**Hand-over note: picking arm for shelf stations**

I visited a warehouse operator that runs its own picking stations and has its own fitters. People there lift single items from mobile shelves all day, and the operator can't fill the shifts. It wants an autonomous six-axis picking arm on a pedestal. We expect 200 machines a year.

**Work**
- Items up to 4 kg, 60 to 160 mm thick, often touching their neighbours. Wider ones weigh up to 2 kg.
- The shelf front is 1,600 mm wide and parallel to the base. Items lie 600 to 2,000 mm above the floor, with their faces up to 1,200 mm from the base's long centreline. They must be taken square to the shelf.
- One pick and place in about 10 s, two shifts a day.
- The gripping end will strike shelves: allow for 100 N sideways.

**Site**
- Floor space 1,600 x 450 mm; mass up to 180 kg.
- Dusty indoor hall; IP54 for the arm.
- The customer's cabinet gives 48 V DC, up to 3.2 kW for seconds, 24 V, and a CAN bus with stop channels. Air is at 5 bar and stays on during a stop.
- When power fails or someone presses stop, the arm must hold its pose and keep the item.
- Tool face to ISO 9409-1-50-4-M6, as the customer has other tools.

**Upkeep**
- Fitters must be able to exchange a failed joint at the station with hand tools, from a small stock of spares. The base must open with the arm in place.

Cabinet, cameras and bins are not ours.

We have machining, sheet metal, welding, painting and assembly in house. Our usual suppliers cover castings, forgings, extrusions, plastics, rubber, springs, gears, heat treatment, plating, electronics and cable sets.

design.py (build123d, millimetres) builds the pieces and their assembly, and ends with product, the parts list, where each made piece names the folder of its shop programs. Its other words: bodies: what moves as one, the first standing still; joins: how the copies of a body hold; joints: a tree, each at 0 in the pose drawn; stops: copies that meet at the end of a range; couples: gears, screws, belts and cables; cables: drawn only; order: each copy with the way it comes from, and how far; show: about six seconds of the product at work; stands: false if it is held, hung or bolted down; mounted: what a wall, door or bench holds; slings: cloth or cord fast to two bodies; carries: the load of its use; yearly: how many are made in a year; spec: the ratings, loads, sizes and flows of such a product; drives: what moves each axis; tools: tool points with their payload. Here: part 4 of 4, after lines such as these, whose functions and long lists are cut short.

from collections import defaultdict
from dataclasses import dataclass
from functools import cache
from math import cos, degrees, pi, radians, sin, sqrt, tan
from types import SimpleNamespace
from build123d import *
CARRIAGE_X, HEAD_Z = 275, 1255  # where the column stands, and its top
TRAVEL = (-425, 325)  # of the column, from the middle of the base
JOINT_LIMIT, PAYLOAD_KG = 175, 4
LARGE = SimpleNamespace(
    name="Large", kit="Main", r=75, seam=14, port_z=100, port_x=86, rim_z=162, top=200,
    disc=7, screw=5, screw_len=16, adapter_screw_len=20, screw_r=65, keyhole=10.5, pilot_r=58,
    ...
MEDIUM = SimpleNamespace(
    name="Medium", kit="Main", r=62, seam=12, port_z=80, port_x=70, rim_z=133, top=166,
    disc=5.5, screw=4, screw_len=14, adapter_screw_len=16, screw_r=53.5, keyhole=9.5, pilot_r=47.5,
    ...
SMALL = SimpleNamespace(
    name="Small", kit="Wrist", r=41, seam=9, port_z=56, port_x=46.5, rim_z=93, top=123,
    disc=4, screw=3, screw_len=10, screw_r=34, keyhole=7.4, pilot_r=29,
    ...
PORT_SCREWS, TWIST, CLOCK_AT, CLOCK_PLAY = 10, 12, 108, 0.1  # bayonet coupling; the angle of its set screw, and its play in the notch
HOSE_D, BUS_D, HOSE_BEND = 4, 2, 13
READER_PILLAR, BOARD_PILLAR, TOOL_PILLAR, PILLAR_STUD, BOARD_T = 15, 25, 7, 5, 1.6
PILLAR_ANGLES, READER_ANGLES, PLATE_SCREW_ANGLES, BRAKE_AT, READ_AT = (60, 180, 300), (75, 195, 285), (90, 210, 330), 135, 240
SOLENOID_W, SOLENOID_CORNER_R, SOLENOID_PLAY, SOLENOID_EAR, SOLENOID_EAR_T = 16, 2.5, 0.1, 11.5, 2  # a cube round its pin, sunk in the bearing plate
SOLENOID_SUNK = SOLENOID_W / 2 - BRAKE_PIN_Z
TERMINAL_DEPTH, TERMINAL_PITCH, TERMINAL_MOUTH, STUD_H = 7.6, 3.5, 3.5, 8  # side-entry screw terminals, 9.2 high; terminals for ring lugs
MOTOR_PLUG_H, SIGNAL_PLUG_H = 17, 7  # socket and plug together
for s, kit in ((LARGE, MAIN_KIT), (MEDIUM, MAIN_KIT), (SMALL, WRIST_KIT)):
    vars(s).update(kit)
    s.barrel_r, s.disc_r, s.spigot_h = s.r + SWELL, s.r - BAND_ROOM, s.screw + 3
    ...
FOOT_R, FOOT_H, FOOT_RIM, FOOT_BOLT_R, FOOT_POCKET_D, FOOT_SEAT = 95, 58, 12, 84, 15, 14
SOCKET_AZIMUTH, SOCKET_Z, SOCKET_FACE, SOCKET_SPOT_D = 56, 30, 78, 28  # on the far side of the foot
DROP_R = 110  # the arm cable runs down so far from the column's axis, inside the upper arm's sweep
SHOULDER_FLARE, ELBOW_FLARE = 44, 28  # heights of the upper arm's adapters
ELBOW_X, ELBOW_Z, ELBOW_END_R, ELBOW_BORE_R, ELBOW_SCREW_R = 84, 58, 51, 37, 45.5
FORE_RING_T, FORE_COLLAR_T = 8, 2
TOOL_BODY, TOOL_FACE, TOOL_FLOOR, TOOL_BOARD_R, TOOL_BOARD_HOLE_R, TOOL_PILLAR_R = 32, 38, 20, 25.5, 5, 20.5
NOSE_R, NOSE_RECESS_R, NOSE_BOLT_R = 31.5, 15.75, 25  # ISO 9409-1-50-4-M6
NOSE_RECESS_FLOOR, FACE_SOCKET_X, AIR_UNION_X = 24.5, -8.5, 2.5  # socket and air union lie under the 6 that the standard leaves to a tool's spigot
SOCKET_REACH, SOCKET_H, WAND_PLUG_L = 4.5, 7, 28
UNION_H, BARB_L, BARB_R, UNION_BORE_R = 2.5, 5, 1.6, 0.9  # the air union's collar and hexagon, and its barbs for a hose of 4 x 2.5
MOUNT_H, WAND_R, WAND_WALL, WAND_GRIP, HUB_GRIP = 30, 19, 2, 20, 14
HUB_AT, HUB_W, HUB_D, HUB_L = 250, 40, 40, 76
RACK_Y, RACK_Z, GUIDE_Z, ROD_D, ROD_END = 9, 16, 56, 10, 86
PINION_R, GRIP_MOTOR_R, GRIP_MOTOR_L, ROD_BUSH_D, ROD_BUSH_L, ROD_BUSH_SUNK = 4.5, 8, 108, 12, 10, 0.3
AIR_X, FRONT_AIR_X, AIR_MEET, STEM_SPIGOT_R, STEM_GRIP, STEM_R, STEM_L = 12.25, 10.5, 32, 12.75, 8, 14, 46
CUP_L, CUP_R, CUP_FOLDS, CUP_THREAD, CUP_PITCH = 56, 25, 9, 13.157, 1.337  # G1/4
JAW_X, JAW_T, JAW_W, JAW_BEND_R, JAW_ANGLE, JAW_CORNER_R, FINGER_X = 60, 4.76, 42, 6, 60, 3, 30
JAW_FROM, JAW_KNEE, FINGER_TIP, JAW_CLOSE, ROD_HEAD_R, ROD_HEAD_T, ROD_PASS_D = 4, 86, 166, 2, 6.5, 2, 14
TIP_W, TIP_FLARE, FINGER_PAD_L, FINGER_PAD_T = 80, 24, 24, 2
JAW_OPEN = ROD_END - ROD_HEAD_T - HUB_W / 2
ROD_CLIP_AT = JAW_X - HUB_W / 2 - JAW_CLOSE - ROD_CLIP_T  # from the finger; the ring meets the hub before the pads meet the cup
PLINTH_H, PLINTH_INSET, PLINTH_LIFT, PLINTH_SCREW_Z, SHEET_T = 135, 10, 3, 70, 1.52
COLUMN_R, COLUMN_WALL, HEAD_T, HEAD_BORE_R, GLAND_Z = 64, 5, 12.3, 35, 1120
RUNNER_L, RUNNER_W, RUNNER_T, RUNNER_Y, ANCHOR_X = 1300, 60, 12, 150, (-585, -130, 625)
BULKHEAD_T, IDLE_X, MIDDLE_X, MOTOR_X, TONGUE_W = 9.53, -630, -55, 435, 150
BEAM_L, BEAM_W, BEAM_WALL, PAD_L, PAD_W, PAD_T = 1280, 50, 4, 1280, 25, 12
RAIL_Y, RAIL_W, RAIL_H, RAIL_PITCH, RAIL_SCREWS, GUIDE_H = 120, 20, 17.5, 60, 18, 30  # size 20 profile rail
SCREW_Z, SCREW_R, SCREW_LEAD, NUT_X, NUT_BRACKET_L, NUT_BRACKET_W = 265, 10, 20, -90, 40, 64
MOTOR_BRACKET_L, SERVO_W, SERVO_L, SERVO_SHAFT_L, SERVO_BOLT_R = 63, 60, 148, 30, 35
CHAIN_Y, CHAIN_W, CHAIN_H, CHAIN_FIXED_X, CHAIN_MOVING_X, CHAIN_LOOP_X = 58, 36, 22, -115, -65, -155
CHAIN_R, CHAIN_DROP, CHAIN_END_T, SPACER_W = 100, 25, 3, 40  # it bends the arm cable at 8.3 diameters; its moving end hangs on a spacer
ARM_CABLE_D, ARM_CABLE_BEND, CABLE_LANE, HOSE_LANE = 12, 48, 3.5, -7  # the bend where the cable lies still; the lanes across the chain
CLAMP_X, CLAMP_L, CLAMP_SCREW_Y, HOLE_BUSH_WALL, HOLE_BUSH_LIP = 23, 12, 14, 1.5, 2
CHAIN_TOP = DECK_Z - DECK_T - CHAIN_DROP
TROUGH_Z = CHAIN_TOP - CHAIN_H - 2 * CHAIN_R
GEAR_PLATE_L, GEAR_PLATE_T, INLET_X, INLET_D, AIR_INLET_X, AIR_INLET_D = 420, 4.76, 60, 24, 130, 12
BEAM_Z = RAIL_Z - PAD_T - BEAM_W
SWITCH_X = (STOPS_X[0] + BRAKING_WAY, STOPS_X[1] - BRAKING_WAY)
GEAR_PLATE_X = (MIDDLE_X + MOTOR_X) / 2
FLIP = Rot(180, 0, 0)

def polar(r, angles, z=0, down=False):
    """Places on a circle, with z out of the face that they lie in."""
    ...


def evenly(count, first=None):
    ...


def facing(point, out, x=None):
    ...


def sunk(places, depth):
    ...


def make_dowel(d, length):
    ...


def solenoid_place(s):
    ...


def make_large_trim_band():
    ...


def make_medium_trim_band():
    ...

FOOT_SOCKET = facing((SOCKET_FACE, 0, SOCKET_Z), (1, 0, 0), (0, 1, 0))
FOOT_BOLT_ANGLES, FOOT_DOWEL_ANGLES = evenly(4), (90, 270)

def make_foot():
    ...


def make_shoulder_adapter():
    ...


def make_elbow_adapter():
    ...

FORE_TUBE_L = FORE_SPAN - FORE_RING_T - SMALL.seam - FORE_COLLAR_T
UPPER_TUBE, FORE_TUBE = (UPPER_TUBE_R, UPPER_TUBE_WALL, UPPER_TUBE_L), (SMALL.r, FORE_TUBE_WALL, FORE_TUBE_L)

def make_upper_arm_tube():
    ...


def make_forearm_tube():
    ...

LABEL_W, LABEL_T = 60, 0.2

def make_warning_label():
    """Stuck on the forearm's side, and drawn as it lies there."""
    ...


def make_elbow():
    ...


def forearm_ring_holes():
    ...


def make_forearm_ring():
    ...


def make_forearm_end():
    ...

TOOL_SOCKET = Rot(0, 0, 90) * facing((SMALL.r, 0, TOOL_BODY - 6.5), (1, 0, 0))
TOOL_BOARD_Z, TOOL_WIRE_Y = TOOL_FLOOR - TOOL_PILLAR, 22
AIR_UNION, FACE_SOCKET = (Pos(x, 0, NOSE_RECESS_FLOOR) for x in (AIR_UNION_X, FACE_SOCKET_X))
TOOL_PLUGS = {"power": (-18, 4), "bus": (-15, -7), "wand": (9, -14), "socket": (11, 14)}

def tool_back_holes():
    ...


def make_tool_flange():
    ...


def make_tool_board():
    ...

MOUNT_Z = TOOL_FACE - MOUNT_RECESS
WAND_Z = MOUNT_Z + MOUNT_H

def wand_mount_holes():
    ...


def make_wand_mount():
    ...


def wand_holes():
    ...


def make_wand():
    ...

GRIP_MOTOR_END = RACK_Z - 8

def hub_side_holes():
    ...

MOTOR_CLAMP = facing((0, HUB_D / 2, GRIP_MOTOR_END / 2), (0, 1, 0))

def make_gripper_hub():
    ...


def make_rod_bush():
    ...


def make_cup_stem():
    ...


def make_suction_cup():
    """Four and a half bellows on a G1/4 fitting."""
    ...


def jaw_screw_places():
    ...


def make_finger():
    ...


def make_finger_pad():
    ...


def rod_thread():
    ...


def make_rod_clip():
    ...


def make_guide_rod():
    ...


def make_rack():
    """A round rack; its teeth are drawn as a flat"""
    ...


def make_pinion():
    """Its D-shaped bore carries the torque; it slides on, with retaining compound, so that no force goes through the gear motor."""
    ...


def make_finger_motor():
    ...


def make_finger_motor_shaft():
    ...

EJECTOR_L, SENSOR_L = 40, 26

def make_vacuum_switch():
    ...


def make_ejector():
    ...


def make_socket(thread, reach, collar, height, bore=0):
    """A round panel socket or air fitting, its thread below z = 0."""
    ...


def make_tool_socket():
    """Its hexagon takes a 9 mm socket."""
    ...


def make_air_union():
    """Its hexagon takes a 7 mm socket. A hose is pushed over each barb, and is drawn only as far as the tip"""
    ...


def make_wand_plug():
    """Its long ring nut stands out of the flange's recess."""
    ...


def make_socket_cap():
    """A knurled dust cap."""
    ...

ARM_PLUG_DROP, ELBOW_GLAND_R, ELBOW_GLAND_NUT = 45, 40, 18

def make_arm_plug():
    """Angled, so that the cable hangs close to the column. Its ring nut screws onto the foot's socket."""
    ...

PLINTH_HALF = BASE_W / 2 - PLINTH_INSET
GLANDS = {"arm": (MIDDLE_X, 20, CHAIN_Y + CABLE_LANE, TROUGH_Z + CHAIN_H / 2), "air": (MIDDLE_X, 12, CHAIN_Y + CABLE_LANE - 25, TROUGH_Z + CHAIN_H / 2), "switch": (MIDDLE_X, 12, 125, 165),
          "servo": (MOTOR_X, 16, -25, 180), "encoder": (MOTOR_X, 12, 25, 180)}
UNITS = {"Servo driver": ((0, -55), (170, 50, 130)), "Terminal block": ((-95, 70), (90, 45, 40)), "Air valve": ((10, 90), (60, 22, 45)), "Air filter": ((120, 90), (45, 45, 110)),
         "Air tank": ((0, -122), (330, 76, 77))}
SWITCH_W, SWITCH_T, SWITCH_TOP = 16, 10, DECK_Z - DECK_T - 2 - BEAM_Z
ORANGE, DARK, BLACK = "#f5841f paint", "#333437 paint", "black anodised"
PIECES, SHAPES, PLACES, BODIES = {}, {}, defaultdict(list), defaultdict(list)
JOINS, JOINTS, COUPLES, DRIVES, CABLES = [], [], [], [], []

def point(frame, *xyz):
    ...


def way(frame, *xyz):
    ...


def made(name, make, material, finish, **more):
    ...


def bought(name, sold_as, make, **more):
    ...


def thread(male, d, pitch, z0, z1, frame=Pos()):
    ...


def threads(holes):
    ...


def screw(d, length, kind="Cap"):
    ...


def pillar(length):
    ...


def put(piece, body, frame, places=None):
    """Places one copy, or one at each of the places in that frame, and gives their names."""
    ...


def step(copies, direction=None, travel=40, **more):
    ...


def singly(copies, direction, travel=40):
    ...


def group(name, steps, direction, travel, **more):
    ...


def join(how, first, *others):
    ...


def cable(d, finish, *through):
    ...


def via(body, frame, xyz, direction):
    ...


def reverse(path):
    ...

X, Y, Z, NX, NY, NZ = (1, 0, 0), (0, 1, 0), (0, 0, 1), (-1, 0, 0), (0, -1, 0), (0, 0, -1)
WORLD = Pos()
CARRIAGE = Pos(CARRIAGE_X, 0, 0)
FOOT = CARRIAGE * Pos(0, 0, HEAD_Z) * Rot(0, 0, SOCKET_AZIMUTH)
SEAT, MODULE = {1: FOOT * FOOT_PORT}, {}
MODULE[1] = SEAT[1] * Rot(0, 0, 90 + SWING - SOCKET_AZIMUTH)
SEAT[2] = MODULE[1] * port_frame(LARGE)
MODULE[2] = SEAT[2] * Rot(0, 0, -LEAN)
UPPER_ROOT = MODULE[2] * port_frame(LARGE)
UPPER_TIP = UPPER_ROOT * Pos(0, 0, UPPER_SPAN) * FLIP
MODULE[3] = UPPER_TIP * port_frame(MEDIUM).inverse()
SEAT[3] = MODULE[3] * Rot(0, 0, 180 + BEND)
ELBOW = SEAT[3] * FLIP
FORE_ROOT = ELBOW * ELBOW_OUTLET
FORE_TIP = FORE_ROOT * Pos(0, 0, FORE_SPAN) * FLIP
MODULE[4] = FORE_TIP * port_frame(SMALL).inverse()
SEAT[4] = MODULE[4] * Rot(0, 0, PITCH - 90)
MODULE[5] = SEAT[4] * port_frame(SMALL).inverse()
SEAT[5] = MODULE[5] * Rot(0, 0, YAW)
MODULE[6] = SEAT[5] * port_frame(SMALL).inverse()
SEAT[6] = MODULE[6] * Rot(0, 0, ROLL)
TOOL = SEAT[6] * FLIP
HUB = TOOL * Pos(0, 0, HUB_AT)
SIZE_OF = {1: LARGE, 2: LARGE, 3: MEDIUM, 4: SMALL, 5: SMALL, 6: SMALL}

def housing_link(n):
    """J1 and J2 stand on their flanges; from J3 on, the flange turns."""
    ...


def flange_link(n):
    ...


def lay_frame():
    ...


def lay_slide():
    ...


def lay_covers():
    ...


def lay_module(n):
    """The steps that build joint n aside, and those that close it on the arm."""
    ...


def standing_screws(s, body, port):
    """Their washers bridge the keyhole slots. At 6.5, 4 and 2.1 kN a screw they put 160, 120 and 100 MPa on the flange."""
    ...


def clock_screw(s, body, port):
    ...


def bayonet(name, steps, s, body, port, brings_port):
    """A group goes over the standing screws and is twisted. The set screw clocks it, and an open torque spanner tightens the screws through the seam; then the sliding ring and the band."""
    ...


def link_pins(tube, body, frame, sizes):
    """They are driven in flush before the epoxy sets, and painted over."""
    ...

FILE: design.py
def lay_arm():
    alloy, modules = "aluminium 6061-T6", {n: lay_module(n) for n in SIZE_OF}
    dowel = bought("Dowel 6x16", "ISO2338 6x16", lambda: make_dowel(6, 16))
    pins = put(dowel, "carriage", FOOT, polar(FOOT_BOLT_R, FOOT_DOWEL_ANGLES, -9))
    join("press", pins, ["Column head-1"])
    socket = FOOT * FOOT_SOCKET
    arm_socket = bought("Arm socket", "round metal socket M20, 48 V 60 A on 4 contacts of 30 A, and 4 for signals, keyed", lambda: make_socket(20, 10, 25, 15), material="brass", finish="nickel", grams=35,
                        threads=[thread(True, 20, 1.5, 0, -10), thread(True, 20, 1, 15, 4)])
    arm_plug = bought("Arm plug", "angled round metal plug M20, 48 V 60 A on 4 contacts of 30 A, and 4 for signals, keyed", make_arm_plug, material="brass", finish="nickel", grams=90, threads=[thread(False, 20, 1, 5, 15)])
    order = [step(pins, Z), step(put(made("Foot", make_foot, alloy, DARK), "carriage", FOOT), Z), step(put(screw(8, 25), "carriage", FOOT, polar(FOOT_BOLT_R, FOOT_BOLT_ANGLES, FOOT_SEAT)), Z, 70),
             step(put(arm_socket, "carriage", socket), way(socket)), step(put(arm_plug, "carriage", socket), way(socket)), standing_screws(LARGE, "carriage", SEAT[1])]
    order += bayonet("J1", modules[1][0] + [standing_screws(LARGE, "shoulder", SEAT[2])], LARGE, "carriage", SEAT[1], False)
    order += bayonet("J2", modules[2][0], LARGE, "shoulder", SEAT[2], False)

    tube = put(made("Upper arm tube", make_upper_arm_tube, alloy, ORANGE), "upper arm", UPPER_ROOT * Pos(0, 0, SHOULDER_FLARE))
    ends, fixing = [], []
    for name, make, make_band, s, height, port in (("Shoulder adapter", make_shoulder_adapter, make_large_trim_band, LARGE, SHOULDER_FLARE, UPPER_ROOT),
                                                   ("Elbow adapter", make_elbow_adapter, make_medium_trim_band, MEDIUM, ELBOW_FLARE, UPPER_TIP)):
        ends.append(put(made(name, make, alloy, ORANGE), "upper arm", port))
        rubber = put(made(f"{s.name} trim band", make_band, "rubber EPDM", "black rubber"), "upper arm", port)
        join("clamp", rubber, ends[-1])  # stretched on, like the wide bands
        screws = put(screw(s.screw, s.adapter_screw_len), "upper arm", port, polar(s.screw_r, evenly(PORT_SCREWS), s.adapter_screw_len - s.engaged))
        fixing.append([clock_screw(s, "upper arm", port), *singly(screws, way(port), 60), step(rubber, in_place="opened")])
    join("glue", tube, *ends)
    pinning = link_pins(tube, "upper arm", UPPER_ROOT * Pos(0, 0, SHOULDER_FLARE), UPPER_TUBE)
    order += group("upper arm", [step(tube), step(ends[0], way(UPPER_TIP)), step(ends[1], way(UPPER_ROOT)), *pinning], way(UPPER_ROOT), 30) + fixing[0]
    order += group("J3", modules[3][0], way(UPPER_ROOT), 30) + fixing[1]

    order += bayonet("elbow", [step(put(made("Elbow", make_elbow, "aluminium A356", ORANGE), "forearm", ELBOW)), standing_screws(MEDIUM, "forearm", SEAT[3])], MEDIUM, "forearm", SEAT[3], True)
    tube = put(made("Forearm tube", make_forearm_tube, alloy, ORANGE), "forearm", FORE_ROOT * Pos(0, 0, FORE_RING_T))
    root, tip = put(made("Forearm ring", make_forearm_ring, alloy, BLACK), "forearm", FORE_ROOT), put(made("Forearm end", make_forearm_end, alloy, BLACK), "forearm", FORE_TIP)
    join("glue", tube, root, tip)
    pinning = link_pins(tube, "forearm", FORE_ROOT * Pos(0, 0, FORE_RING_T), FORE_TUBE)
    sides = polar(0, (0, 180), FORE_RING_T + (FORE_TUBE_L - LABEL_W) / 2)
    label = bought("Warning label", "self-adhesive polyester label 67 x 60, warning of a hanging load: keep out from under the item", make_warning_label, material="plastic", finish="yellow plastic", grams=1)
    labels = put(label, "forearm", FORE_ROOT, sides)
    join("glue", tube, labels)
    pinning += [step([copy], way(FORE_ROOT * side, *X), 15) for copy, side in zip(labels, sides)]  # after painting
    order += group("forearm", [step(tube), step(root, way(FORE_TIP)), step(tip, way(FORE_ROOT)), *pinning], way(FORE_ROOT), 30)
    order += singly(put(screw(4, 12), "forearm", FORE_ROOT, sunk(forearm_ring_holes().places, forearm_ring_holes().sink[1])), way(FORE_ROOT))
    for n, port in ((4, FORE_TIP), (5, SEAT[4]), (6, SEAT[5])):
        order += bayonet(f"J{n}", modules[n][0] + [standing_screws(SMALL, housing_link(n), port)], SMALL, housing_link(n), port, True)

    inward, posts = way(TOOL, *NZ), tool_back_holes()[1].places
    socket = bought("Tool socket", "round socket M8, 8 poles, keyed, with leads", make_tool_socket, material="brass", finish="nickel", grams=4, threads=[thread(True, 8, 1, 0, -SOCKET_REACH), thread(True, 8, 1, SOCKET_H, 3)])
    dust_cap = bought("Socket cap", "knurled dust cap for a socket M8", make_socket_cap, material="brass", finish="nickel", grams=6, threads=[thread(False, 8, 1, 3.2, 7)])
    union = bought("Air union", "barbed bulkhead union M8 x 1 for hose 4 x 2.5, with sealing ring", make_air_union, material="brass", finish="nickel", grams=3,
                   threads=[thread(True, 8, 1, 0, -SOCKET_REACH)])
    side = TOOL * TOOL_SOCKET
    nose = [step(put(made("Tool flange", make_tool_flange, alloy, ORANGE), "tool", TOOL)), step(put(socket, "tool", side), way(side)), step(put(dust_cap, "tool", side), way(side)),
            step(put(socket, "tool", TOOL * FACE_SOCKET), way(TOOL)), step(put(union, "tool", TOOL * AIR_UNION), way(TOOL)),
            step(put(pillar(TOOL_PILLAR), "tool", TOOL, posts), inward), step(put(made("Tool board", make_tool_board, "FR4", "green plastic"), "tool", TOOL * Pos(0, 0, TOOL_BOARD_Z) * FLIP), inward),
            step(put(screw(3, 6), "tool", TOOL, [p * Pos(0, 0, TOOL_PILLAR + BOARD_T) for p in posts]), inward), standing_screws(SMALL, "tool", SEAT[6])]
    order += bayonet("tool flange", nose, SMALL, "tool", SEAT[6], True)
    pin = put(dowel, "tool", TOOL, polar(NOSE_BOLT_R, [0], TOOL_FACE - 8))
    return order + [s for n in SIZE_OF for s in modules[n][1]] + [step(pin, way(TOOL))]


def lay_wand():
    alloy, ahead, behind, mount_at = "aluminium 6061-T6", way(TOOL), way(TOOL, *NZ), TOOL * Pos(0, 0, MOUNT_Z)
    rack_set = f"rack and pinion set, module 0.5, round racks {ROD_D} of hardened and tempered 42CrMo4"
    motor_name = f"DC planetary gear motor 16 x {GRIP_MOTOR_L} with encoder, sprung brake of 10 mN m and reinforced gear, 24 V, 150:1, 0.9 N m at 0.43 A, 1.1 peak"
    hub = put(made("Gripper hub", make_gripper_hub, alloy, BLACK), "tool", HUB)
    motor = put(bought("Finger motor", motor_name, make_finger_motor, material="steel", finish="steel", grams=115), "tool", HUB * Pos(0, 0, GRIP_MOTOR_END))
    spindle = put(bought("Finger motor shaft", motor_name, make_finger_motor_shaft, material="steel", finish="steel", grams=1.7), "pinion", HUB * Pos(0, 0, GRIP_MOTOR_END))
    pinion = put(bought("Pinion", rack_set, make_pinion, material="steel", finish="steel", grams=3), "pinion", HUB * Pos(0, 0, RACK_Z))
    join("glue", pinion, spindle)
    ejector = bought("Ejector", "in-line vacuum ejector M5 with sealing ring, 0.5 nozzle, 5 bar, -0.8 bar", make_ejector, material="aluminium", finish="aluminium", grams=6, threads=[thread(True, 5, 0.8, 0, 5)])
    sensor = bought("Vacuum switch", "electronic vacuum sensor M5 with sealing ring, 24 V", make_vacuum_switch, material="aluminium", finish="aluminium", grams=5, threads=[thread(True, 5, 0.8, 0, 5)])
    bush = bought("Rod bush", f"wrapped plain bush {ROD_D} x {ROD_BUSH_D} x {ROD_BUSH_L}, PTFE lined", make_rod_bush, material="phosphor bronze", finish="bronze", grams=2.6)
    steps = [step(hub)]
    for frame in (HUB, HUB * Rot(0, 0, 180)):
        bushes = put(bush, "tool", frame, sunk(hub_side_holes()[0].places, ROD_BUSH_SUNK))
        join("press", bushes, hub)
        steps.append(step(bushes, way(frame, *X), 15))
    steps += [*group("finger motor", [step(motor + spindle), step(pinion, ahead)], behind, 90),
              step(put(screw(4, 12, "Set"), "tool", HUB * MOTOR_CLAMP * Pos(0, 0, GRIP_MOTOR_R + 12 - HUB_D / 2)), way(HUB, *Y)),
              step(put(ejector, "tool", HUB * Pos(AIR_X, 0, -HUB_GRIP)), behind, 60), step(put(sensor, "tool", HUB * Pos(-AIR_X, 0, -HUB_GRIP)), behind, 60)]
    rods, fingers = [], []
    for body, frame in (("upper finger", HUB), ("lower finger", HUB * Rot(0, 0, 180))):
        rod_at = [facing((JAW_X, RACK_Y, z), NX, NZ) for z in (RACK_Z, GUIDE_Z)]
        rack = put(bought("Rack", rack_set, make_rack, material="alloy steel 42CrMo4", finish="blackened steel", grams=85, threads=threads(rod_thread())), body, frame * rod_at[0])
        guide = put(made("Guide rod", make_guide_rod, "alloy steel 42CrMo4", "blackened steel"), body, frame * rod_at[1])
        clip = bought("Rod clip", f"spiral retaining ring for a shaft of {ROD_D}", make_rod_clip, material="spring steel", finish="steel", grams=0.6, flexible=True)
        rods += [step(rack, way(frame, *X), 160), step(guide, way(frame, *NX), 160), step(put(clip, body, frame * rod_at[1] * Pos(0, 0, ROD_CLIP_AT)), in_place="opened")]
        finger = put(made("Finger", make_finger, "aluminium 5052-H32", "white paint"), body, frame)
        pad = put(made("Finger pad", make_finger_pad, "rubber NBR", "white rubber"), body, frame * facing((FINGER_X, 0, FINGER_TIP - FINGER_PAD_L / 2), NX, Z))
        join("glue", pad, finger)
        fingers += [*group(body, [step(finger), step(pad, way(frame, *NX), 10)], way(frame, *X), 50), step(put(screw(5, 12, "Button"), body, frame, jaw_screw_places()), way(frame, *X))]
        JOINTS.append({"name": body, "type": "slide", "on": "tool", "moves": body, "at": point(frame, 0, RACK_Y, GUIDE_Z), "axis": way(frame, *X), "range": [-JAW_CLOSE, JAW_OPEN]})
    JOINTS.append({"name": "pinion", "type": "hinge", "on": "tool", "moves": "pinion", "at": point(HUB, 0, 0, RACK_Z), "axis": ahead})
    COUPLES.append({"follows": "pinion", "drive": "upper finger", "ratio": -degrees(1 / PINION_R), "between": [pinion[0], "Rack-1"], "unit": True})
    COUPLES.append({"follows": "lower finger", "drive": "pinion", "ratio": -radians(PINION_R), "between": ["Rack-2", pinion[0]], "unit": True})
    # Each rack gets 100 N, 120 at the peak; the bushes' friction leaves 0.6 of that at the pads.
    DRIVES.append({"joint": "upper finger", "by": motor + spindle, "rated": 60, "peak": 72, "speed": 30, "brake": True})
    stem = put(made("Cup stem", make_cup_stem, alloy, BLACK), "tool", HUB * Pos(0, 0, HUB_L))
    cup = bought("Suction cup", "bellows suction cup 50, 34 of stroke, G1/4 with mesh filter", make_suction_cup, material="rubber NBR", finish="black rubber", grams=45,
                 threads=[thread(True, CUP_THREAD, CUP_PITCH, 0, -10)])
    wand, mount = put(made("Wand", make_wand, alloy, "#8a8784 paint"), "tool", TOOL * Pos(0, 0, WAND_Z)), put(made("Wand mount", make_wand_mount, alloy, ORANGE), "tool", mount_at)
    join("glue", hub, stem)
    steps += [step(stem, ahead), step(put(cup, "tool", HUB * Pos(0, 0, HUB_L + STEM_L)), ahead), step(wand, behind, 90), step(mount, behind),
              *(step(put(screw(4, 8, "Button"), "tool", place), way(place), 15) for place in (TOOL * Pos(0, 0, WAND_Z) * p for p in wand_holes().places)), *rods, *fingers]
    # The wand's lead and hose have slack in the tube: they are plugged into the flange's face before the wand is bolted on.
    plug = bought("Wand plug", "round plug M8, 8 poles, keyed", make_wand_plug, material="brass", finish="nickel", grams=6, threads=[thread(False, 8, 1, 3.5, 7)])
    bolts = wand_mount_holes()[0]
    return [step(put(plug, "tool", TOOL * FACE_SOCKET), ahead), *group("wand", steps, ahead, 40), *singly(put(screw(6, 25), "tool", mount_at, sunk(bolts.places, bolts.sink[1])), ahead)]


WIRES = {"plus": "red rubber", "minus": "black rubber", "bus": "blue rubber"}
POLES = {"plus": 1, "minus": -1}
HEAVY_D, LIGHT_D = LARGE.power_d, SMALL.power_d  # 6 and 1.5 mm2, finely stranded for torsion, insulated with ETFE


def through_port(n, lane):
    """From the port's face, along the channel and through the window, to beside the drive board."""
    s, frame, body = SIZE_OF[n], MODULE[n], housing_link(n)
    u, y = s.lanes[lane]
    x, z = s.wire_x + u, s.port_z + u
    r = s.port_x - x
    return [via(body, frame, (s.port_x, y, z), NX), via(body, frame, (s.port_x - r * sin(pi / 4), y, z + r * (1 - cos(pi / 4))), (-1, 0, 1)),
            via(body, frame, (x, y, z + r), Z), via(body, frame, (x, y, s.board_z - 2), Z)]


def through_tube(n, lane):
    s = SIZE_OF[n]
    u, y = s.lanes[lane]
    return [via(flange_link(n), SEAT[n], (u, -y, 0), Z), via(housing_link(n), MODULE[n], (-u, y, s.board_z), Z)]


def terminal_mouth(at, lane, z):
    """The terminals open toward +x."""
    return at[0] + TERMINAL_DEPTH / 2, at[1] + POLES[lane] * TERMINAL_PITCH / 2, z + TERMINAL_MOUTH


def through_tie(s, lane):
    """From the centre tube, over a slack arch that takes the twist, through the tie, and round to the terminal or socket."""
    (x, y, height), z, (u, v) = s.tie, s.board_z + BOARD_T, s.lanes[lane]
    pole, spread = POLES.get(lane, 0), s.bundle_d / 4
    tied = Vector(x, y + pole * spread, z + height + (spread if lane == "bus" else -0.4))
    if s.kit == "Main":
        stops = [(tied, NX)]
        onward = {"bus": [((x - 10, y - 8, z + height + 2), NY), ((x - 3, y - 15, z + height + 2), X)],
                  "light": [((x - 11 + pole, y + 11, z + height + 1), Y), ((x, y + 23 - pole, z + height), X), ((x + 10 - pole, y + 17, z + 8), (-0.2, -1, -0.6))],
                  "heavy": [((x - 15, pole * 18, z + height + 5), (0, pole, 0.2)), ((x - 1, pole * 35, z + height + 2), (1, 0.4 * pole, -0.5))]}
    else:
        stops = [((2 - u / 4 + 1.1 * pole, 5.5 + v / 2, tied.Z - 0.2), (0.15, 1, 0.2)), (tied, NX)]
        onward = {"bus": [((x - 8, y - 8, z + height + 2.5), NY), ((x - 9, y - 14, z + height + 3), NY)], "light": []}
    return stops + onward["bus" if lane == "bus" else "heavy" if s.power_d == HEAVY_D else "light"]


def to_board(n, side, lane, heavy=False):
    """Through the port or the centre tube, and over an arch to the board: down into the bus socket, level into a terminal, or to a ring lug."""
    s, frame, body = SIZE_OF[n], MODULE[n], housing_link(n)
    (u, y), z, port = s.lanes[lane], s.board_z + BOARD_T, side == "port"
    start = Vector(s.wire_x + u, y)
    if lane == "bus":
        end = Vector(*s.plugs[f"{side} bus"])
        arch, last = ((start + end) / 2 + (0, 0, z + 10.5), (end - start).normalized()), (end + (0, 0, z + 4), NZ)
    elif heavy:
        across = (Vector(*s.plugs[lane]) - start).normalized() if port else Vector(X)
        arch, last = (start + across * 14 + (0, 0, z + 28.5), across), (Vector(*s.plugs[lane], z + STUD_H) - across * 4, across + (0, 0, -0.8 if port else -0.2))
    else:
        arch, last = (start + (-3.2, 8, z + 6.5), (-0.5, 1, 0)), (terminal_mouth(s.plugs[f"{side} power"], lane, z), NX)
    rise = [(start + (0, 0, z + 14.5), Z)] if heavy else []  # over the motor's wires
    path, stops = (through_port(n, lane), [*rise, arch]) if port else (through_tube(n, lane), through_tie(s, lane))
    return path + [via(body, frame, at, direction) for at, direction in [*stops, last]]


def on_circle(r, angle, z):
    return r * cos(radians(angle)), r * sin(radians(angle)), z


def motor_wire(s, k):
    """Up through the plate's notch. On a main joint it passes the board's flat and arches into the socket on top.
    On a wrist joint it lies in a loop under the board, which is lifted by 40 to be plugged."""
    (x, _), y, z = s.leads["motor"], k * s.phase_pitch, s.board_z + BOARD_T
    start = ((s.stator_r - 2, y, s.stator_z + s.stator_len), Z)
    if s.kit == "Main":
        rise, across = Vector(s.board_flat + 3, y + 12), Vector(x - s.board_flat - 3, -12)
        return [start, ((s.stator_r, y, s.back), Z), (rise + (0, 0, s.board_z - 2), Z), (rise + (0, 0, z + MOTOR_PLUG_H), Z),
                (rise + across / 2 + (0, 0, z + MOTOR_PLUG_H + across.length / 2), across), ((x, y, z + MOTOR_PLUG_H), NZ), ((x, y, z + 8), NZ)]
    level = s.back + 3.2 - 1.6 * k
    return [start, ((27.8, 0.8 * y - 1, s.back - 2), (0.3, 0.4, 1)), ((31.5, 10, level + 2.5), (-0.1, 1, 0.1)), ((24.5, 22, level + 2), NX), ((20.5, 14, level), (0.3, -1, -0.1)),
            ((x, -y, s.board_z - MOTOR_PLUG_H + 1), Z), ((x, -y, s.board_z - 8), Z)]


def signal_lead(s, name):
    """From the solenoid or the reader. On a main joint it goes round the board's edge to a socket on top; the wrist's sockets stand clear of the housing's rim."""
    (r, angle), z = s.leads[name], s.board_z + BOARD_T
    if name == "brake":
        start = (solenoid_place(s).position + (0, 0, s.back + SOLENOID_W - SOLENOID_SUNK), Z)
    else:
        start = (on_circle(s.encoder_r + 4, READ_AT, s.reader_z + BOARD_T / 2), on_circle(1, READ_AT, 0))
    if s.kit == "Wrist":
        return [start, (on_circle(r, angle, s.board_z), Z)]
    edge = s.board_r + 2.5
    return [start, (on_circle(edge - 7, angle, s.board_z - 6.5), on_circle(1, angle, 0.1)), (on_circle(edge, angle, z), Z), (on_circle(edge, angle, z + SIGNAL_PLUG_H), Z),
            (on_circle((edge + r) / 2, angle, z + SIGNAL_PLUG_H + (edge - r) / 2), on_circle(-1, angle, 0)), (on_circle(r, angle, z + SIGNAL_PLUG_H), NZ), (on_circle(r, angle, z + 3), NZ)]


def hose_through(n):
    """From the flange, up the centre tube, over the board and out through the port."""
    s, frame, body = SIZE_OF[n], MODULE[n], housing_link(n)
    (u, y), z = s.lanes["air"], s.top - 5
    over = [via(body, frame, (HOSE_BEND - u, y, z), X), via(body, frame, (s.wire_x + u - HOSE_BEND, y, z), X)]
    rise = [[via(body, frame, (x, y, z - HOSE_BEND), Z)] if z - HOSE_BEND > s.board_z + 3 else [] for x in (-u, s.wire_x + u)]
    return through_tube(n, "air") + rise[0] + over + reverse(through_port(n, "air") + rise[1])


def lay_cables():
    def through_elbow(lane):
        u, y = MEDIUM.lanes[lane]
        return [via("forearm", ELBOW, (u, y, ELBOW_Z - 35), Z), via("forearm", ELBOW, (35 + u, y, ELBOW_Z - u), X)]

    tool_board = TOOL * Pos(0, 0, TOOL_BOARD_Z) * FLIP
    for lane, finish in WIRES.items():
        (u, y), heavy = LARGE.lanes[lane], lane in POLES
        d = HEAVY_D if heavy else LIGHT_D
        inlet = [via("carriage", FOOT, (SOCKET_FACE - 10, -y, SOCKET_Z - u), NX), via("carriage", FOOT, (20 + u, -y, SOCKET_Z - u), NX)]
        cable(d, finish, *inlet, *to_board(1, "tube", lane, heavy))
        cable(d, finish, *reverse(to_board(1, "port", lane, heavy))[:-1], *to_board(2, "tube", lane, heavy))
        cable(d, finish, *reverse(to_board(2, "port", lane, heavy)), *to_board(3, "port", lane, heavy))
        cable(LIGHT_D, finish, *reverse(to_board(3, "tube", lane)), *through_elbow(lane), *to_board(4, "port", lane))
        for n in (4, 5):
            cable(LIGHT_D, finish, *reverse(to_board(n, "tube", lane))[:-1], *to_board(n + 1, "port", lane))
        end = (terminal_mouth(TOOL_PLUGS["power"], lane, BOARD_T), NX) if heavy else ((*TOOL_PLUGS["bus"], BOARD_T + 4), (-2, -1, -1))
        cable(LIGHT_D, finish, *reverse(to_board(6, "tube", lane)), via("tool", tool_board, *end))

    for n, s in SIZE_OF.items():
        leads = [*((s.phase_d, "yellow rubber", motor_wire(s, k)) for k in (-1, 0, 1)), (1.5, "white rubber", signal_lead(s, "brake")), (2, "grey rubber", signal_lead(s, "encoder"))]
        for d, finish, stops in leads:
            cable(d, finish, *(via(housing_link(n), MODULE[n], at, direction) for at, direction in stops))

    def from_tool_board(plug):
        """Over an arch and through the board's hole, beside the hose."""
        at = Vector(*TOOL_PLUGS[plug])
        hole = Vector(-1, 3.3 if at.Y > 0 else -3.3)
        return [via("tool", tool_board, at + (0, 0, BOARD_T + 2), Z), via("tool", tool_board, (at + hole) / 2 + (0, 0, 9), hole - at), via("tool", tool_board, hole + (0, 0, BOARD_T), NZ)]

    socket_z, behind = TOOL_SOCKET.position.Z, -HUB_GRIP - 115
    cable(2, "black rubber", *from_tool_board("wand"), via("tool", TOOL * FACE_SOCKET, (2, 0.8, -SOCKET_REACH), (-1, -0.4, 0.5)))
    cable(1.5, "grey rubber", *from_tool_board("socket"), via("tool", TOOL, (-2.5, 3, TOOL_BOARD_Z + 4.5), (0, 1, 0.1)), via("tool", TOOL, (0, TOOL_WIRE_Y - 6, TOOL_FLOOR - 2.5), Y),
          via("tool", TOOL, (0, TOOL_WIRE_Y - 1, TOOL_FLOOR + 1), (0, 1, 1.5)), via("tool", TOOL, (0, TOOL_WIRE_Y + 5, socket_z), Y), via("tool", TOOL, (0, SMALL.r - SOCKET_REACH, socket_z), Y))
    for d, finish, y, end in ((2, "black rubber", 0.5, (0, 0, GRIP_MOTOR_END - GRIP_MOTOR_L)), (1.5, "grey rubber", -1.2, (-AIR_X, 0, -HUB_GRIP - SENSOR_L))):
        cable(d, finish, via("tool", TOOL * FACE_SOCKET, (0, y, WAND_PLUG_L), Z), via("tool", TOOL, (-8, y, WAND_Z + WAND_GRIP), Z), via("tool", HUB, (end[0], 0, behind), Z), via("tool", HUB, end, Z))
    cable(HOSE_D, "blue plastic", via("tool", TOOL * AIR_UNION, (0, 0, UNION_H + BARB_L), Z), via("tool", TOOL, (AIR_UNION_X, 0, WAND_Z + WAND_GRIP), Z), via("tool", HUB, (AIR_X, 0, behind), Z), via("tool", HUB, (AIR_X, 0, -HUB_GRIP - EJECTOR_L), Z))

    def on_plate(name, dx=0, dy=0):
        (x, y), (_, _, height) = UNITS[name]
        return (GEAR_PLATE_X + x + dx, y + dy, RUNNER_T + GEAR_PLATE_T + height)

    def base(*stops):
        return [via("base", WORLD, xyz, direction) for xyz, direction in stops]

    def through_gland(name):
        x, _, y, z = GLANDS[name]
        return base(((x - BULKHEAD_T / 2 - 2, y, z), X), ((x + BULKHEAD_T / 2 + 27, y, z), X))

    def round_the_chain(lane):
        y, low, top = CHAIN_Y + lane, TROUGH_Z + CHAIN_H / 2, CHAIN_TOP - CHAIN_H / 2
        loop = [((CHAIN_LOOP_X - CHAIN_R * sin(radians(a)), y, low + CHAIN_R * (1 - cos(radians(a)))), (-cos(radians(a)), 0, sin(radians(a)))) for a in range(0, 181, 45)]
        return base(((CHAIN_FIXED_X, y, low), NX), *loop) + [via("carriage", CARRIAGE, (CHAIN_MOVING_X, y, top), X)]

    def up_the_column(lane, r):
        """Through a clamp at each end of the drag chain, then in two bends of that radius inward, at a slope, and up through the carriage."""
        clamp_end, slope = CLAMP_X + CLAMP_L / 2, radians(30)
        start, inward = Vector(CHAIN_MOVING_X + clamp_end, CHAIN_Y + lane, CHAIN_TOP - CHAIN_H / 2), Vector(0, -cos(slope), sin(slope))
        turned_in = start + (Vector(X) + inward) * r
        upright = turned_in + Vector(0, sin(slope) - 1, cos(slope)) * r
        stops = [(start, X), (start + (Vector(X) * sin(pi / 4) + inward * (1 - cos(pi / 4))) * r, Vector(X) + inward), (turned_in, inward), (upright, Z), (upright + (0, 0, 200), Z)]
        return base(((CHAIN_FIXED_X + clamp_end, CHAIN_Y + lane, TROUGH_Z + CHAIN_H / 2), NX)) + round_the_chain(lane) + [via("carriage", CARRIAGE, at, direction) for at, direction in stops]

    cable(CHAIN_H - 2 * CHAIN_END_T, "black plastic", *round_the_chain(0))
    block_x, _, block_top = on_plate("Terminal block", -UNITS["Terminal block"][1][0] / 2)
    wall_y, gland_z = PLINTH_HALF - 14, GLAND_Z - HEAD_Z
    cable(14, "black rubber", *base(((INLET_X, wall_y, PLINTH_SCREW_Z), NY), ((INLET_X, 110, 95), NY), (on_plate("Terminal block", -20), NZ)))
    cable(ARM_CABLE_D, "black rubber", *base(((block_x, CHAIN_Y + CABLE_LANE, block_top - 12), NX)), *reverse(through_gland("arm")), *up_the_column(CABLE_LANE, ARM_CABLE_BEND),
          via("carriage", FOOT, (10, 0, gland_z - 45), Z), via("carriage", FOOT, (55, 0, gland_z), X), via("carriage", FOOT, (DROP_R - ELBOW_GLAND_R, 0, gland_z), X),
          via("carriage", FOOT, (DROP_R - ELBOW_GLAND_R * (1 - sin(pi / 4)), 0, gland_z + ELBOW_GLAND_R * (1 - cos(pi / 4))), (1, 0, 1)),
          via("carriage", FOOT, (DROP_R, 0, gland_z + ELBOW_GLAND_R), Z), via("carriage", FOOT, (DROP_R, 0, SOCKET_Z - ARM_PLUG_DROP), Z))
    cable(6, "black rubber", *base((on_plate("Terminal block", 20), Z), ((GEAR_PLATE_X - 70, 20, 185), NY), (on_plate("Servo driver", -60), NZ)))
    servo_x, plug_y = MOTOR_X + BULKHEAD_T / 2 + MOTOR_BRACKET_L, SERVO_W / 2 + 14
    for name, d, finish, along, dx, height in (("servo", 7, "orange rubber", 70, 60, 180), ("encoder", 5, "green rubber", 120, 35, 195)):
        x = servo_x + along
        cable(d, finish, *base((on_plate("Servo driver", dx), Z), ((on_plate("Servo driver", dx + 45)[0], -50, height), X)), *through_gland(name),
              *base(((x - 20, 45, height), (1, 1, 0.3)), ((x, plug_y + 34, SCREW_Z - 32), Z), ((x, plug_y, SCREW_Z), NY)))
    side_y = RAIL_Y + BEAM_W / 2 + SWITCH_T / 2
    for x, dx in zip(SWITCH_X, (-35, 35)):
        toward = X if x < 0 else NX
        along = through_gland("switch") if x < MIDDLE_X else base(((on_plate("Terminal block", dx + 40)[0], side_y, BEAM_Z - 25), toward))
        cable(3, "grey rubber", *base(((x, side_y, BEAM_Z + 8), NZ), ((x + 25 * toward[0], side_y, BEAM_Z - 25), toward)), *along, *base((on_plate("Terminal block", dx, 14), NZ)))
    for finish, dy in (("red rubber", -2), ("black rubber", 2)):
        cable(1.5, finish, *base((on_plate("Terminal block", 38, dy), Z), ((GEAR_PLATE_X - 35, 80 + dy, 85), X), (on_plate("Air valve", -14, dy), NZ)))

    filter_x, filter_y, filter_top = on_plate("Air filter")
    cable(HOSE_D, "blue plastic", *base(((AIR_INLET_X, wall_y, PLINTH_SCREW_Z), NY), ((AIR_INLET_X + 70, 140, 85), X), ((filter_x - 35, 150, filter_top - 30), X), ((filter_x, filter_y + 22.5, filter_top - 30), NY)))
    cable(HOSE_D, "blue plastic", *base(((filter_x - 22.5, filter_y, filter_top - 30), NX), (on_plate("Air valve", 20), NZ)))
    cable(HOSE_D, "blue plastic", *base(((filter_x, filter_y - 22.5, filter_top - 30), NY), ((filter_x, -40, filter_top), NY), (on_plate("Air tank", 120), NZ)))
    cable(3, "grey rubber", *base((on_plate("Air filter", 4), Z), ((GEAR_PLATE_X + 45, 75, 165), NX), (on_plate("Terminal block", 38, -14), NZ)))
    cable(HOSE_D, "blue plastic", *base((on_plate("Air valve", 4), Z), ((GEAR_PLATE_X - 30, 45, 105), (-1, -0.4, 0))), *reverse(through_gland("air")), *up_the_column(HOSE_LANE, 0.8 * ARM_CABLE_BEND),
          via("carriage", FOOT, (0, 3.5, 0), Z), *hose_through(1)[:-1], *hose_through(2), *reverse(hose_through(3)), *through_elbow("air"),
          *reverse(hose_through(4))[:-1], *reverse(hose_through(5))[:-1], *reverse(hose_through(6)), via("tool", TOOL * AIR_UNION, (0, 0, -SOCKET_REACH - BARB_L), Z))


ORDER = lay_frame() + lay_slide() + lay_covers() + lay_arm() + lay_wand()
lay_cables()


def copies(name):
    shape = SHAPES[name]()
    return [place * shape for place in PLACES[name]]


if __name__ == "__main__":
    assembly = Compound(children=[
        *copies("Runner"),  # Runner
        *copies("Idle bulkhead"),  # Idle bulkhead
        *copies("Middle bulkhead"),  # Middle bulkhead
        *copies("Motor bulkhead"),  # Motor bulkhead
        *copies("Chain shelf"),  # Chain shelf
        *copies("Front beam"),  # Front beam
        *copies("Rear beam"),  # Rear beam
        *copies("Rail pad"),  # Rail pad
        *copies("Cable gland M20"),  # Cable gland M20
        *copies("Cable gland M12"),  # Cable gland M12
        *copies("Cable gland M16"),  # Cable gland M16
        *copies("Rail"),  # Rail
        *copies("Guide block"),  # Guide block
        *copies("Cap screw M5x16"),  # Cap screw M5x16
        *copies("Buffer"),  # Buffer
        *copies("Buffer post"),  # Buffer post
        *copies("Cap screw M6x60"),  # Cap screw M6x60
        *copies("Ball screw"),  # Ball screw
        *copies("Ball nut"),  # Ball nut
        *copies("Nut bracket"),  # Nut bracket
        *copies("Cap screw M5x20"),  # Cap screw M5x20
        *copies("Floating bearing housing"),  # Floating bearing housing
        *copies("Floating bearing sleeve"),  # Floating bearing sleeve
        *copies("Cap screw M5x12"),  # Cap screw M5x12
        *copies("Fixed bearing housing"),  # Fixed bearing housing

        *copies("Fixed bearing sleeve"),  # Fixed bearing sleeve
        *copies("Lock nut"),  # Lock nut
        *copies("Coupling"),  # Coupling
        *copies("Servo motor"),  # Servo motor
        *copies("Servo shaft"),  # Servo shaft
        *copies("Motor bracket"),  # Motor bracket
        *copies("Cap screw M5x80"),  # Cap screw M5x80
        *copies("Limit switch"),  # Limit switch
        *copies("Cap screw M4x16"),  # Cap screw M4x16
        *copies("Gear plate"),  # Gear plate
        *copies("Servo driver"),  # Servo driver
        *copies("Cap screw M4x8"),  # Cap screw M4x8
        *copies("Terminal block"),  # Terminal block
        *copies("Air valve"),  # Air valve
        *copies("Air filter"),  # Air filter
        *copies("Air tank"),  # Air tank
        *copies("Column"),  # Column
        *copies("Column plug"),  # Column plug
        *copies("Column head"),  # Column head
        *copies("Elbow gland"),  # Elbow gland
        *copies("Carriage"),  # Carriage
        *copies("Cap screw M10x30"),  # Cap screw M10x30
        *copies("Drag chain end"),  # Drag chain end
        *copies("Cable clamp"),  # Cable clamp
        *copies("Cap screw M4x10"),  # Cap screw M4x10
        *copies("Cap screw M4x30"),  # Cap screw M4x30
        *copies("Hole bush"),  # Hole bush
        *copies("Chain spacer"),  # Chain spacer
        *copies("Cap screw M4x35"),  # Cap screw M4x35
        *copies("Cap screw M4x55"),  # Cap screw M4x55
        *copies("Cap screw M6x20"),  # Cap screw M6x20
        *copies("Cover sill"),  # Cover sill
        *copies("Cover side"),  # Cover side
        *copies("Rim side"),  # Rim side
        *copies("Rim end right"),  # Rim end right
        *copies("Rim end left"),  # Rim end left
        *copies("Button screw M5x10"),  # Button screw M5x10
        *copies("Long bellows"),  # Long bellows
        *copies("Short bellows"),  # Short bellows
        *copies("Plinth back"),  # Plinth back
        *copies("Supply socket"),  # Supply socket
        *copies("Nut M24"),  # Nut M24
        *copies("Air inlet"),  # Air inlet
        *copies("Nut M12"),  # Nut M12
        *copies("Plinth front"),  # Plinth front
        *copies("Large housing"),  # Large housing
        *copies("Large stator"),  # Large stator
        *copies("Large rotor"),  # Large rotor
        *copies("Large shaft"),  # Large shaft
        *copies("Bearing 6805 inner"),  # Bearing 6805 inner
        *copies("Bearing 6805 outer"),  # Bearing 6805 outer
        *copies("Main wave spring"),  # Main wave spring
        *copies("Large bearing plate"),  # Large bearing plate
        *copies("Main bearing clip"),  # Main bearing clip
        *copies("Cap screw M4x20"),  # Cap screw M4x20
        *copies("Main brake hub"),  # Main brake hub
        *copies("Large output bearing outer"),  # Large output bearing outer
        *copies("Large output bearing inner"),  # Large output bearing inner
        *copies("Large circular spline"),  # Large circular spline
        *copies("Large flexspline"),  # Large flexspline
        *copies("Large wave generator"),  # Large wave generator
        *copies("Main lip seal"),  # Main lip seal
        *copies("Main O-ring"),  # Main O-ring
        *copies("Large centre tube"),  # Large centre tube
        *copies("Cap screw M5x50"),  # Cap screw M5x50
        *copies("Large flange"),  # Large flange
        *copies("Cap screw M8x20"),  # Cap screw M8x20
        *copies("Cap screw M2.5x6"),  # Cap screw M2.5x6
        *copies("Main brake lining"),  # Main brake lining
        *copies("Main brake star"),  # Main brake star
        *copies("Main pressure washer"),  # Main pressure washer
        *copies("Large clutch spring"),  # Large clutch spring
        *copies("Large clutch shim"),  # Large clutch shim
        *copies("Main hub clip"),  # Main hub clip
        *copies("Brake solenoid"),  # Brake solenoid
        *copies("Brake pin"),  # Brake pin
        *copies("Cap screw M3x6"),  # Cap screw M3x6
        *copies("Main motor encoder ring"),  # Main motor encoder ring
        *copies("Main output encoder ring"),  # Main output encoder ring
        *copies("Pillar 15"),  # Pillar 15
        *copies("Main encoder reader"),  # Main encoder reader
        *copies("Set screw M2.5x4"),  # Set screw M2.5x4
        *copies("Heat block"),  # Heat block
        *copies("Heat pad"),  # Heat pad
        *copies("Cap screw M3x25"),  # Cap screw M3x25
        *copies("Main wire bush"),  # Main wire bush
        *copies("Large wire grip"),  # Large wire grip
        *copies("Large wire tie"),  # Large wire tie
        *copies("Main drive board"),  # Main drive board
        *copies("Button screw M3x5"),  # Button screw M3x5
        *copies("Pillar 25"),  # Pillar 25
        *copies("Large gasket"),  # Large gasket
        *copies("Large cap"),  # Large cap
        *copies("Cap screw M3x8"),  # Cap screw M3x8
        *copies("Medium housing"),  # Medium housing
        *copies("Medium stator"),  # Medium stator
        *copies("Medium rotor"),  # Medium rotor
        *copies("Medium shaft"),  # Medium shaft
        *copies("Medium bearing plate"),  # Medium bearing plate
        *copies("Medium output bearing outer"),  # Medium output bearing outer
        *copies("Medium output bearing inner"),  # Medium output bearing inner
        *copies("Medium circular spline"),  # Medium circular spline
        *copies("Medium flexspline"),  # Medium flexspline
        *copies("Medium wave generator"),  # Medium wave generator
        *copies("Medium centre tube"),  # Medium centre tube
        *copies("Cap screw M4x40"),  # Cap screw M4x40
        *copies("Medium flange"),  # Medium flange
        *copies("Cap screw M6x16"),  # Cap screw M6x16
        *copies("Medium clutch spring"),  # Medium clutch spring
        *copies("Medium clutch shim"),  # Medium clutch shim
        *copies("Medium wire grip"),  # Medium wire grip
        *copies("Medium wire tie"),  # Medium wire tie
        *copies("Medium gasket"),  # Medium gasket
        *copies("Medium cap"),  # Medium cap
        *copies("Small housing"),  # Small housing
        *copies("Small stator"),  # Small stator
        *copies("Small rotor"),  # Small rotor
        *copies("Small shaft"),  # Small shaft
        *copies("Bearing 6804 inner"),  # Bearing 6804 inner
        *copies("Bearing 6804 outer"),  # Bearing 6804 outer
        *copies("Wrist wave spring"),  # Wrist wave spring
        *copies("Small bearing plate"),  # Small bearing plate
        *copies("Wrist bearing clip"),  # Wrist bearing clip
        *copies("Cap screw M3x16"),  # Cap screw M3x16
        *copies("Wrist brake hub"),  # Wrist brake hub
        *copies("Small output bearing outer"),  # Small output bearing outer
        *copies("Small output bearing inner"),  # Small output bearing inner
        *copies("Small circular spline"),  # Small circular spline
        *copies("Small flexspline"),  # Small flexspline
        *copies("Small wave generator"),  # Small wave generator
        *copies("Wrist lip seal"),  # Wrist lip seal
        *copies("Wrist O-ring"),  # Wrist O-ring
        *copies("Small centre tube"),  # Small centre tube
        *copies("Cap screw M3x30"),  # Cap screw M3x30
        *copies("Small flange"),  # Small flange
        *copies("Cap screw M4x12"),  # Cap screw M4x12
        *copies("Wrist brake lining"),  # Wrist brake lining
        *copies("Wrist brake star"),  # Wrist brake star
        *copies("Wrist pressure washer"),  # Wrist pressure washer
        *copies("Small clutch spring"),  # Small clutch spring
        *copies("Small clutch shim"),  # Small clutch shim
        *copies("Wrist hub clip"),  # Wrist hub clip
        *copies("Wrist motor encoder ring"),  # Wrist motor encoder ring
        *copies("Wrist output encoder ring"),  # Wrist output encoder ring
        *copies("Wrist encoder reader"),  # Wrist encoder reader
        *copies("Wrist wire bush"),  # Wrist wire bush
        *copies("Small wire grip"),  # Small wire grip
        *copies("Small wire tie"),  # Small wire tie
        *copies("Wrist drive board"),  # Wrist drive board
        *copies("Pillar 7"),  # Pillar 7
        *copies("Small gasket"),  # Small gasket
        *copies("Small cap"),  # Small cap
        *copies("Dowel 6x16"),  # Dowel 6x16
        *copies("Arm socket"),  # Arm socket
        *copies("Arm plug"),  # Arm plug
        *copies("Foot"),  # Foot
        *copies("Cap screw M8x25"),  # Cap screw M8x25
        *copies("Hex screw M5x16"),  # Hex screw M5x16
        *copies("Large seam ring"),  # Large seam ring
        *copies("Large band"),  # Large band
        *copies("Set screw M5x16"),  # Set screw M5x16
        *copies("Upper arm tube"),  # Upper arm tube
        *copies("Shoulder adapter"),  # Shoulder adapter
        *copies("Large trim band"),  # Large trim band
        *copies("Elbow adapter"),  # Elbow adapter
        *copies("Medium trim band"),  # Medium trim band
        *copies("Set screw M4x16"),  # Set screw M4x16
        *copies("Link pin"),  # Link pin
        *copies("Elbow"),  # Elbow
        *copies("Hex screw M4x14"),  # Hex screw M4x14
        *copies("Medium seam ring"),  # Medium seam ring
        *copies("Medium band"),  # Medium band
        *copies("Forearm tube"),  # Forearm tube
        *copies("Forearm ring"),  # Forearm ring
        *copies("Forearm end"),  # Forearm end
        *copies("Warning label"),  # Warning label
        *copies("Hex screw M3x10"),  # Hex screw M3x10
        *copies("Small seam ring"),  # Small seam ring
        *copies("Small band"),  # Small band
        *copies("Set screw M3x12"),  # Set screw M3x12
        *copies("Tool socket"),  # Tool socket
        *copies("Socket cap"),  # Socket cap
        *copies("Air union"),  # Air union
        *copies("Tool flange"),  # Tool flange
        *copies("Tool board"),  # Tool board
        *copies("Gripper hub"),  # Gripper hub
        *copies("Finger motor"),  # Finger motor
        *copies("Finger motor shaft"),  # Finger motor shaft
        *copies("Pinion"),  # Pinion
        *copies("Ejector"),  # Ejector
        *copies("Vacuum switch"),  # Vacuum switch
        *copies("Rod bush"),  # Rod bush
        *copies("Set screw M4x12"),  # Set screw M4x12
        *copies("Rack"),  # Rack
        *copies("Guide rod"),  # Guide rod
        *copies("Rod clip"),  # Rod clip
        *copies("Finger"),  # Finger
        *copies("Finger pad"),  # Finger pad
        *copies("Button screw M5x12"),  # Button screw M5x12
        *copies("Cup stem"),  # Cup stem
        *copies("Suction cup"),  # Suction cup
        *copies("Wand"),  # Wand
        *copies("Wand mount"),  # Wand mount
        *copies("Button screw M4x8"),  # Button screw M4x8
        *copies("Wand plug"),  # Wand plug
        *copies("Cap screw M6x25"),  # Cap screw M6x25
    ])

product = {
    "name": "Autonomous picking arm on a sliding pedestal",
    "yearly": 200,
    "pieces": PIECES,
    "bodies": dict(BODIES),
    "joins": JOINS,
    "joints": JOINTS,
    "couples": COUPLES,
    "drives": DRIVES,
    "stops": [{"joint": "slide", "at": TRAVEL[0] - CARRIAGE_X, "between": ["Carriage-1", "Buffer-1"]},
              {"joint": "slide", "at": TRAVEL[1] - CARRIAGE_X, "between": ["Carriage-1", "Buffer-3"]},
              {"joint": "upper finger", "at": JAW_OPEN, "between": ["Guide rod-1", "Gripper hub-1"]},
              {"joint": "upper finger", "at": -JAW_CLOSE, "between": ["Rod clip-1", "Gripper hub-1"]}],
    # The bellows are fast to carriage and base, and fold pleat by pleat
    "slings": [[name, "base", "carriage"] for name in ("Long bellows-1", "Short bellows-1")],
    "tools": [{"on": "Suction cup-1", "at": point(HUB, 0, 0, HUB_L + STEM_L + CUP_L), "payload_kg": PAYLOAD_KG}],
    # The item hangs on the cup, or, with the wand level, lies on the lower finger.
    "carries": [{"on": [copy], "newtons": 10 * PAYLOAD_KG} for copy in ("Cup stem-1", "Finger-2")],
    # Rails, from the control cabinet through the supply socket to the fused terminal block:
    #   48 V, behind a 40 A breaker in the cabinet, on 2 x 10 mm2: servo driver (10 A, 30 A peak), and the arm, fused at 25 A gG, by drag chain, column (4 x 4 mm2) and arm plug.
    #     What braking and lowering feed back goes to a shunt regulator in the cabinet, on the robot's side of the contactors: from 52 V, 100 W steadily and 1.5 kW at the peak.
    #     At rated torque and full speed J1 and J2 draw 17.5 A each, J3 10, each wrist joint 3.5 and the tool 1: 57 A. That lasts 2.3 s at most, a joint's whole range,
    #     which warms the wires by 1 K and which fuse and breaker let pass. Picking draws 13 A; the controller keeps the arm's rms under 25 A.
    #     The red and black pair is 6 mm2 (32 A) as far as J3, lug on lug, so that no board carries another's current; each main bridge has a 20 A fuse of its own.
    #     Plus is M4 and minus M5, so the lugs can't be swapped. From J3 on the pair is 1.5 mm2, behind a 15 A fuse on J3's board, in screw terminals;
    #     if it is swapped there, the board's suppressor diode conducts and that fuse opens. The tool board has a series diode.
    #     The wires twist only between the grip in each centre tube's front mouth and the tie on its board.
    #   24 V 2 A: air valve (red and black leads; the polarity sets it), both limit switches, the pressure switch, and the servo's brake. CAN and two stop channels share the supply cable.
    # Servo motor with brake: servo driver, orange cable. Its encoder: green cable. Limit switches and pressure switch: grey cables to the terminal block.
    # J1 to J6: each joint's drive board, on the red and black pair and the blue CAN pair. It feeds the motor (three yellow wires; 30, 15 or 6 A rms at the peak, by size),
    #   the brake solenoid (white; 48 V behind a 2 A fuse, 1.2 A to pull, then chopped) and the encoders' reader (grey; 5 V, its signals 3.3 V). It lets the brake fall when the 48 V or the bus fails.
    # Tool board, at the end of the chain, makes 24 V 1 A for the side socket (grey) and the socket in the flange's face (black).
    #   The wand's plug there serves the finger motor with its encoder (black; limited to 0.53 A) and the vacuum switch (grey).
    #   The 24 V for that switch also frees the finger motor's brake, which falls in when the 48 V goes.
    # The stop button on the pendant brakes the drives, then opens the 48 V contactors in the cabinet: all brakes fall in, and the latching valve keeps the vacuum.
    # Air, 5 bar: inlet, filter with pressure switch, non-return valve with the tank behind it, valve, the blue hose through all joints to the union in the flange's face, and the wand's hose to the ejector, which blows off through the vent.
    "cables": CABLES,
    "order": ORDER,
    "show": [{"move": {"slide": -250, "J1": 165, "J2": 15, "J3": -5, "J4": 25, "J5": 35, "upper finger": 44}, "seconds": 1.8},
             {"move": {"slide": -320, "J2": 35, "J3": -15, "J4": 35, "J6": 80, "upper finger": JAW_OPEN}, "seconds": 0.8},
             {"move": {"upper finger": 38}, "seconds": 0.9},
             {"move": {"slide": -200, "J2": 0, "J3": 5, "J4": 20}, "seconds": 0.8},
             {"move": {"slide": 0, "J1": -20, "J2": 20, "J3": 10, "J4": 0, "J5": 0, "J6": 0}, "seconds": 1.8},
             {"move": {"J1": 0, "J2": 0, "J3": 0, "upper finger": 0}, "seconds": 1.3}],
    "mounted": ["Runner-1", "Runner-2"],
    "stands": False,
    # Mass: an estimate; 38 kg for the arm, the rest for base, column and wand. Watts: for seconds, with all axes at their ratings; picking takes about 600.
    # The flow is the vacuum side, from cup to ejector. The load is a knock against a shelf.
    "spec": {"grams": 160000, "volts": 48, "watts": 3200, "mates": [["Tool flange-1", "PCD 50"]],
             "loads": [{"on": "Finger-1", "newtons": 100, "way": way(HUB, *Y), "at": point(HUB, FINGER_X + JAW_T / 2, -TIP_W / 2, FINGER_TIP - FINGER_PAD_L / 2)}],
             "flows": [{"of": "air", "bar": 0.8, "in": point(HUB, 0, 0, HUB_L + STEM_L + CUP_L - 3), "out": point(HUB, AIR_X, 0, -HUB_GRIP), "bore": 2.5}]},
}
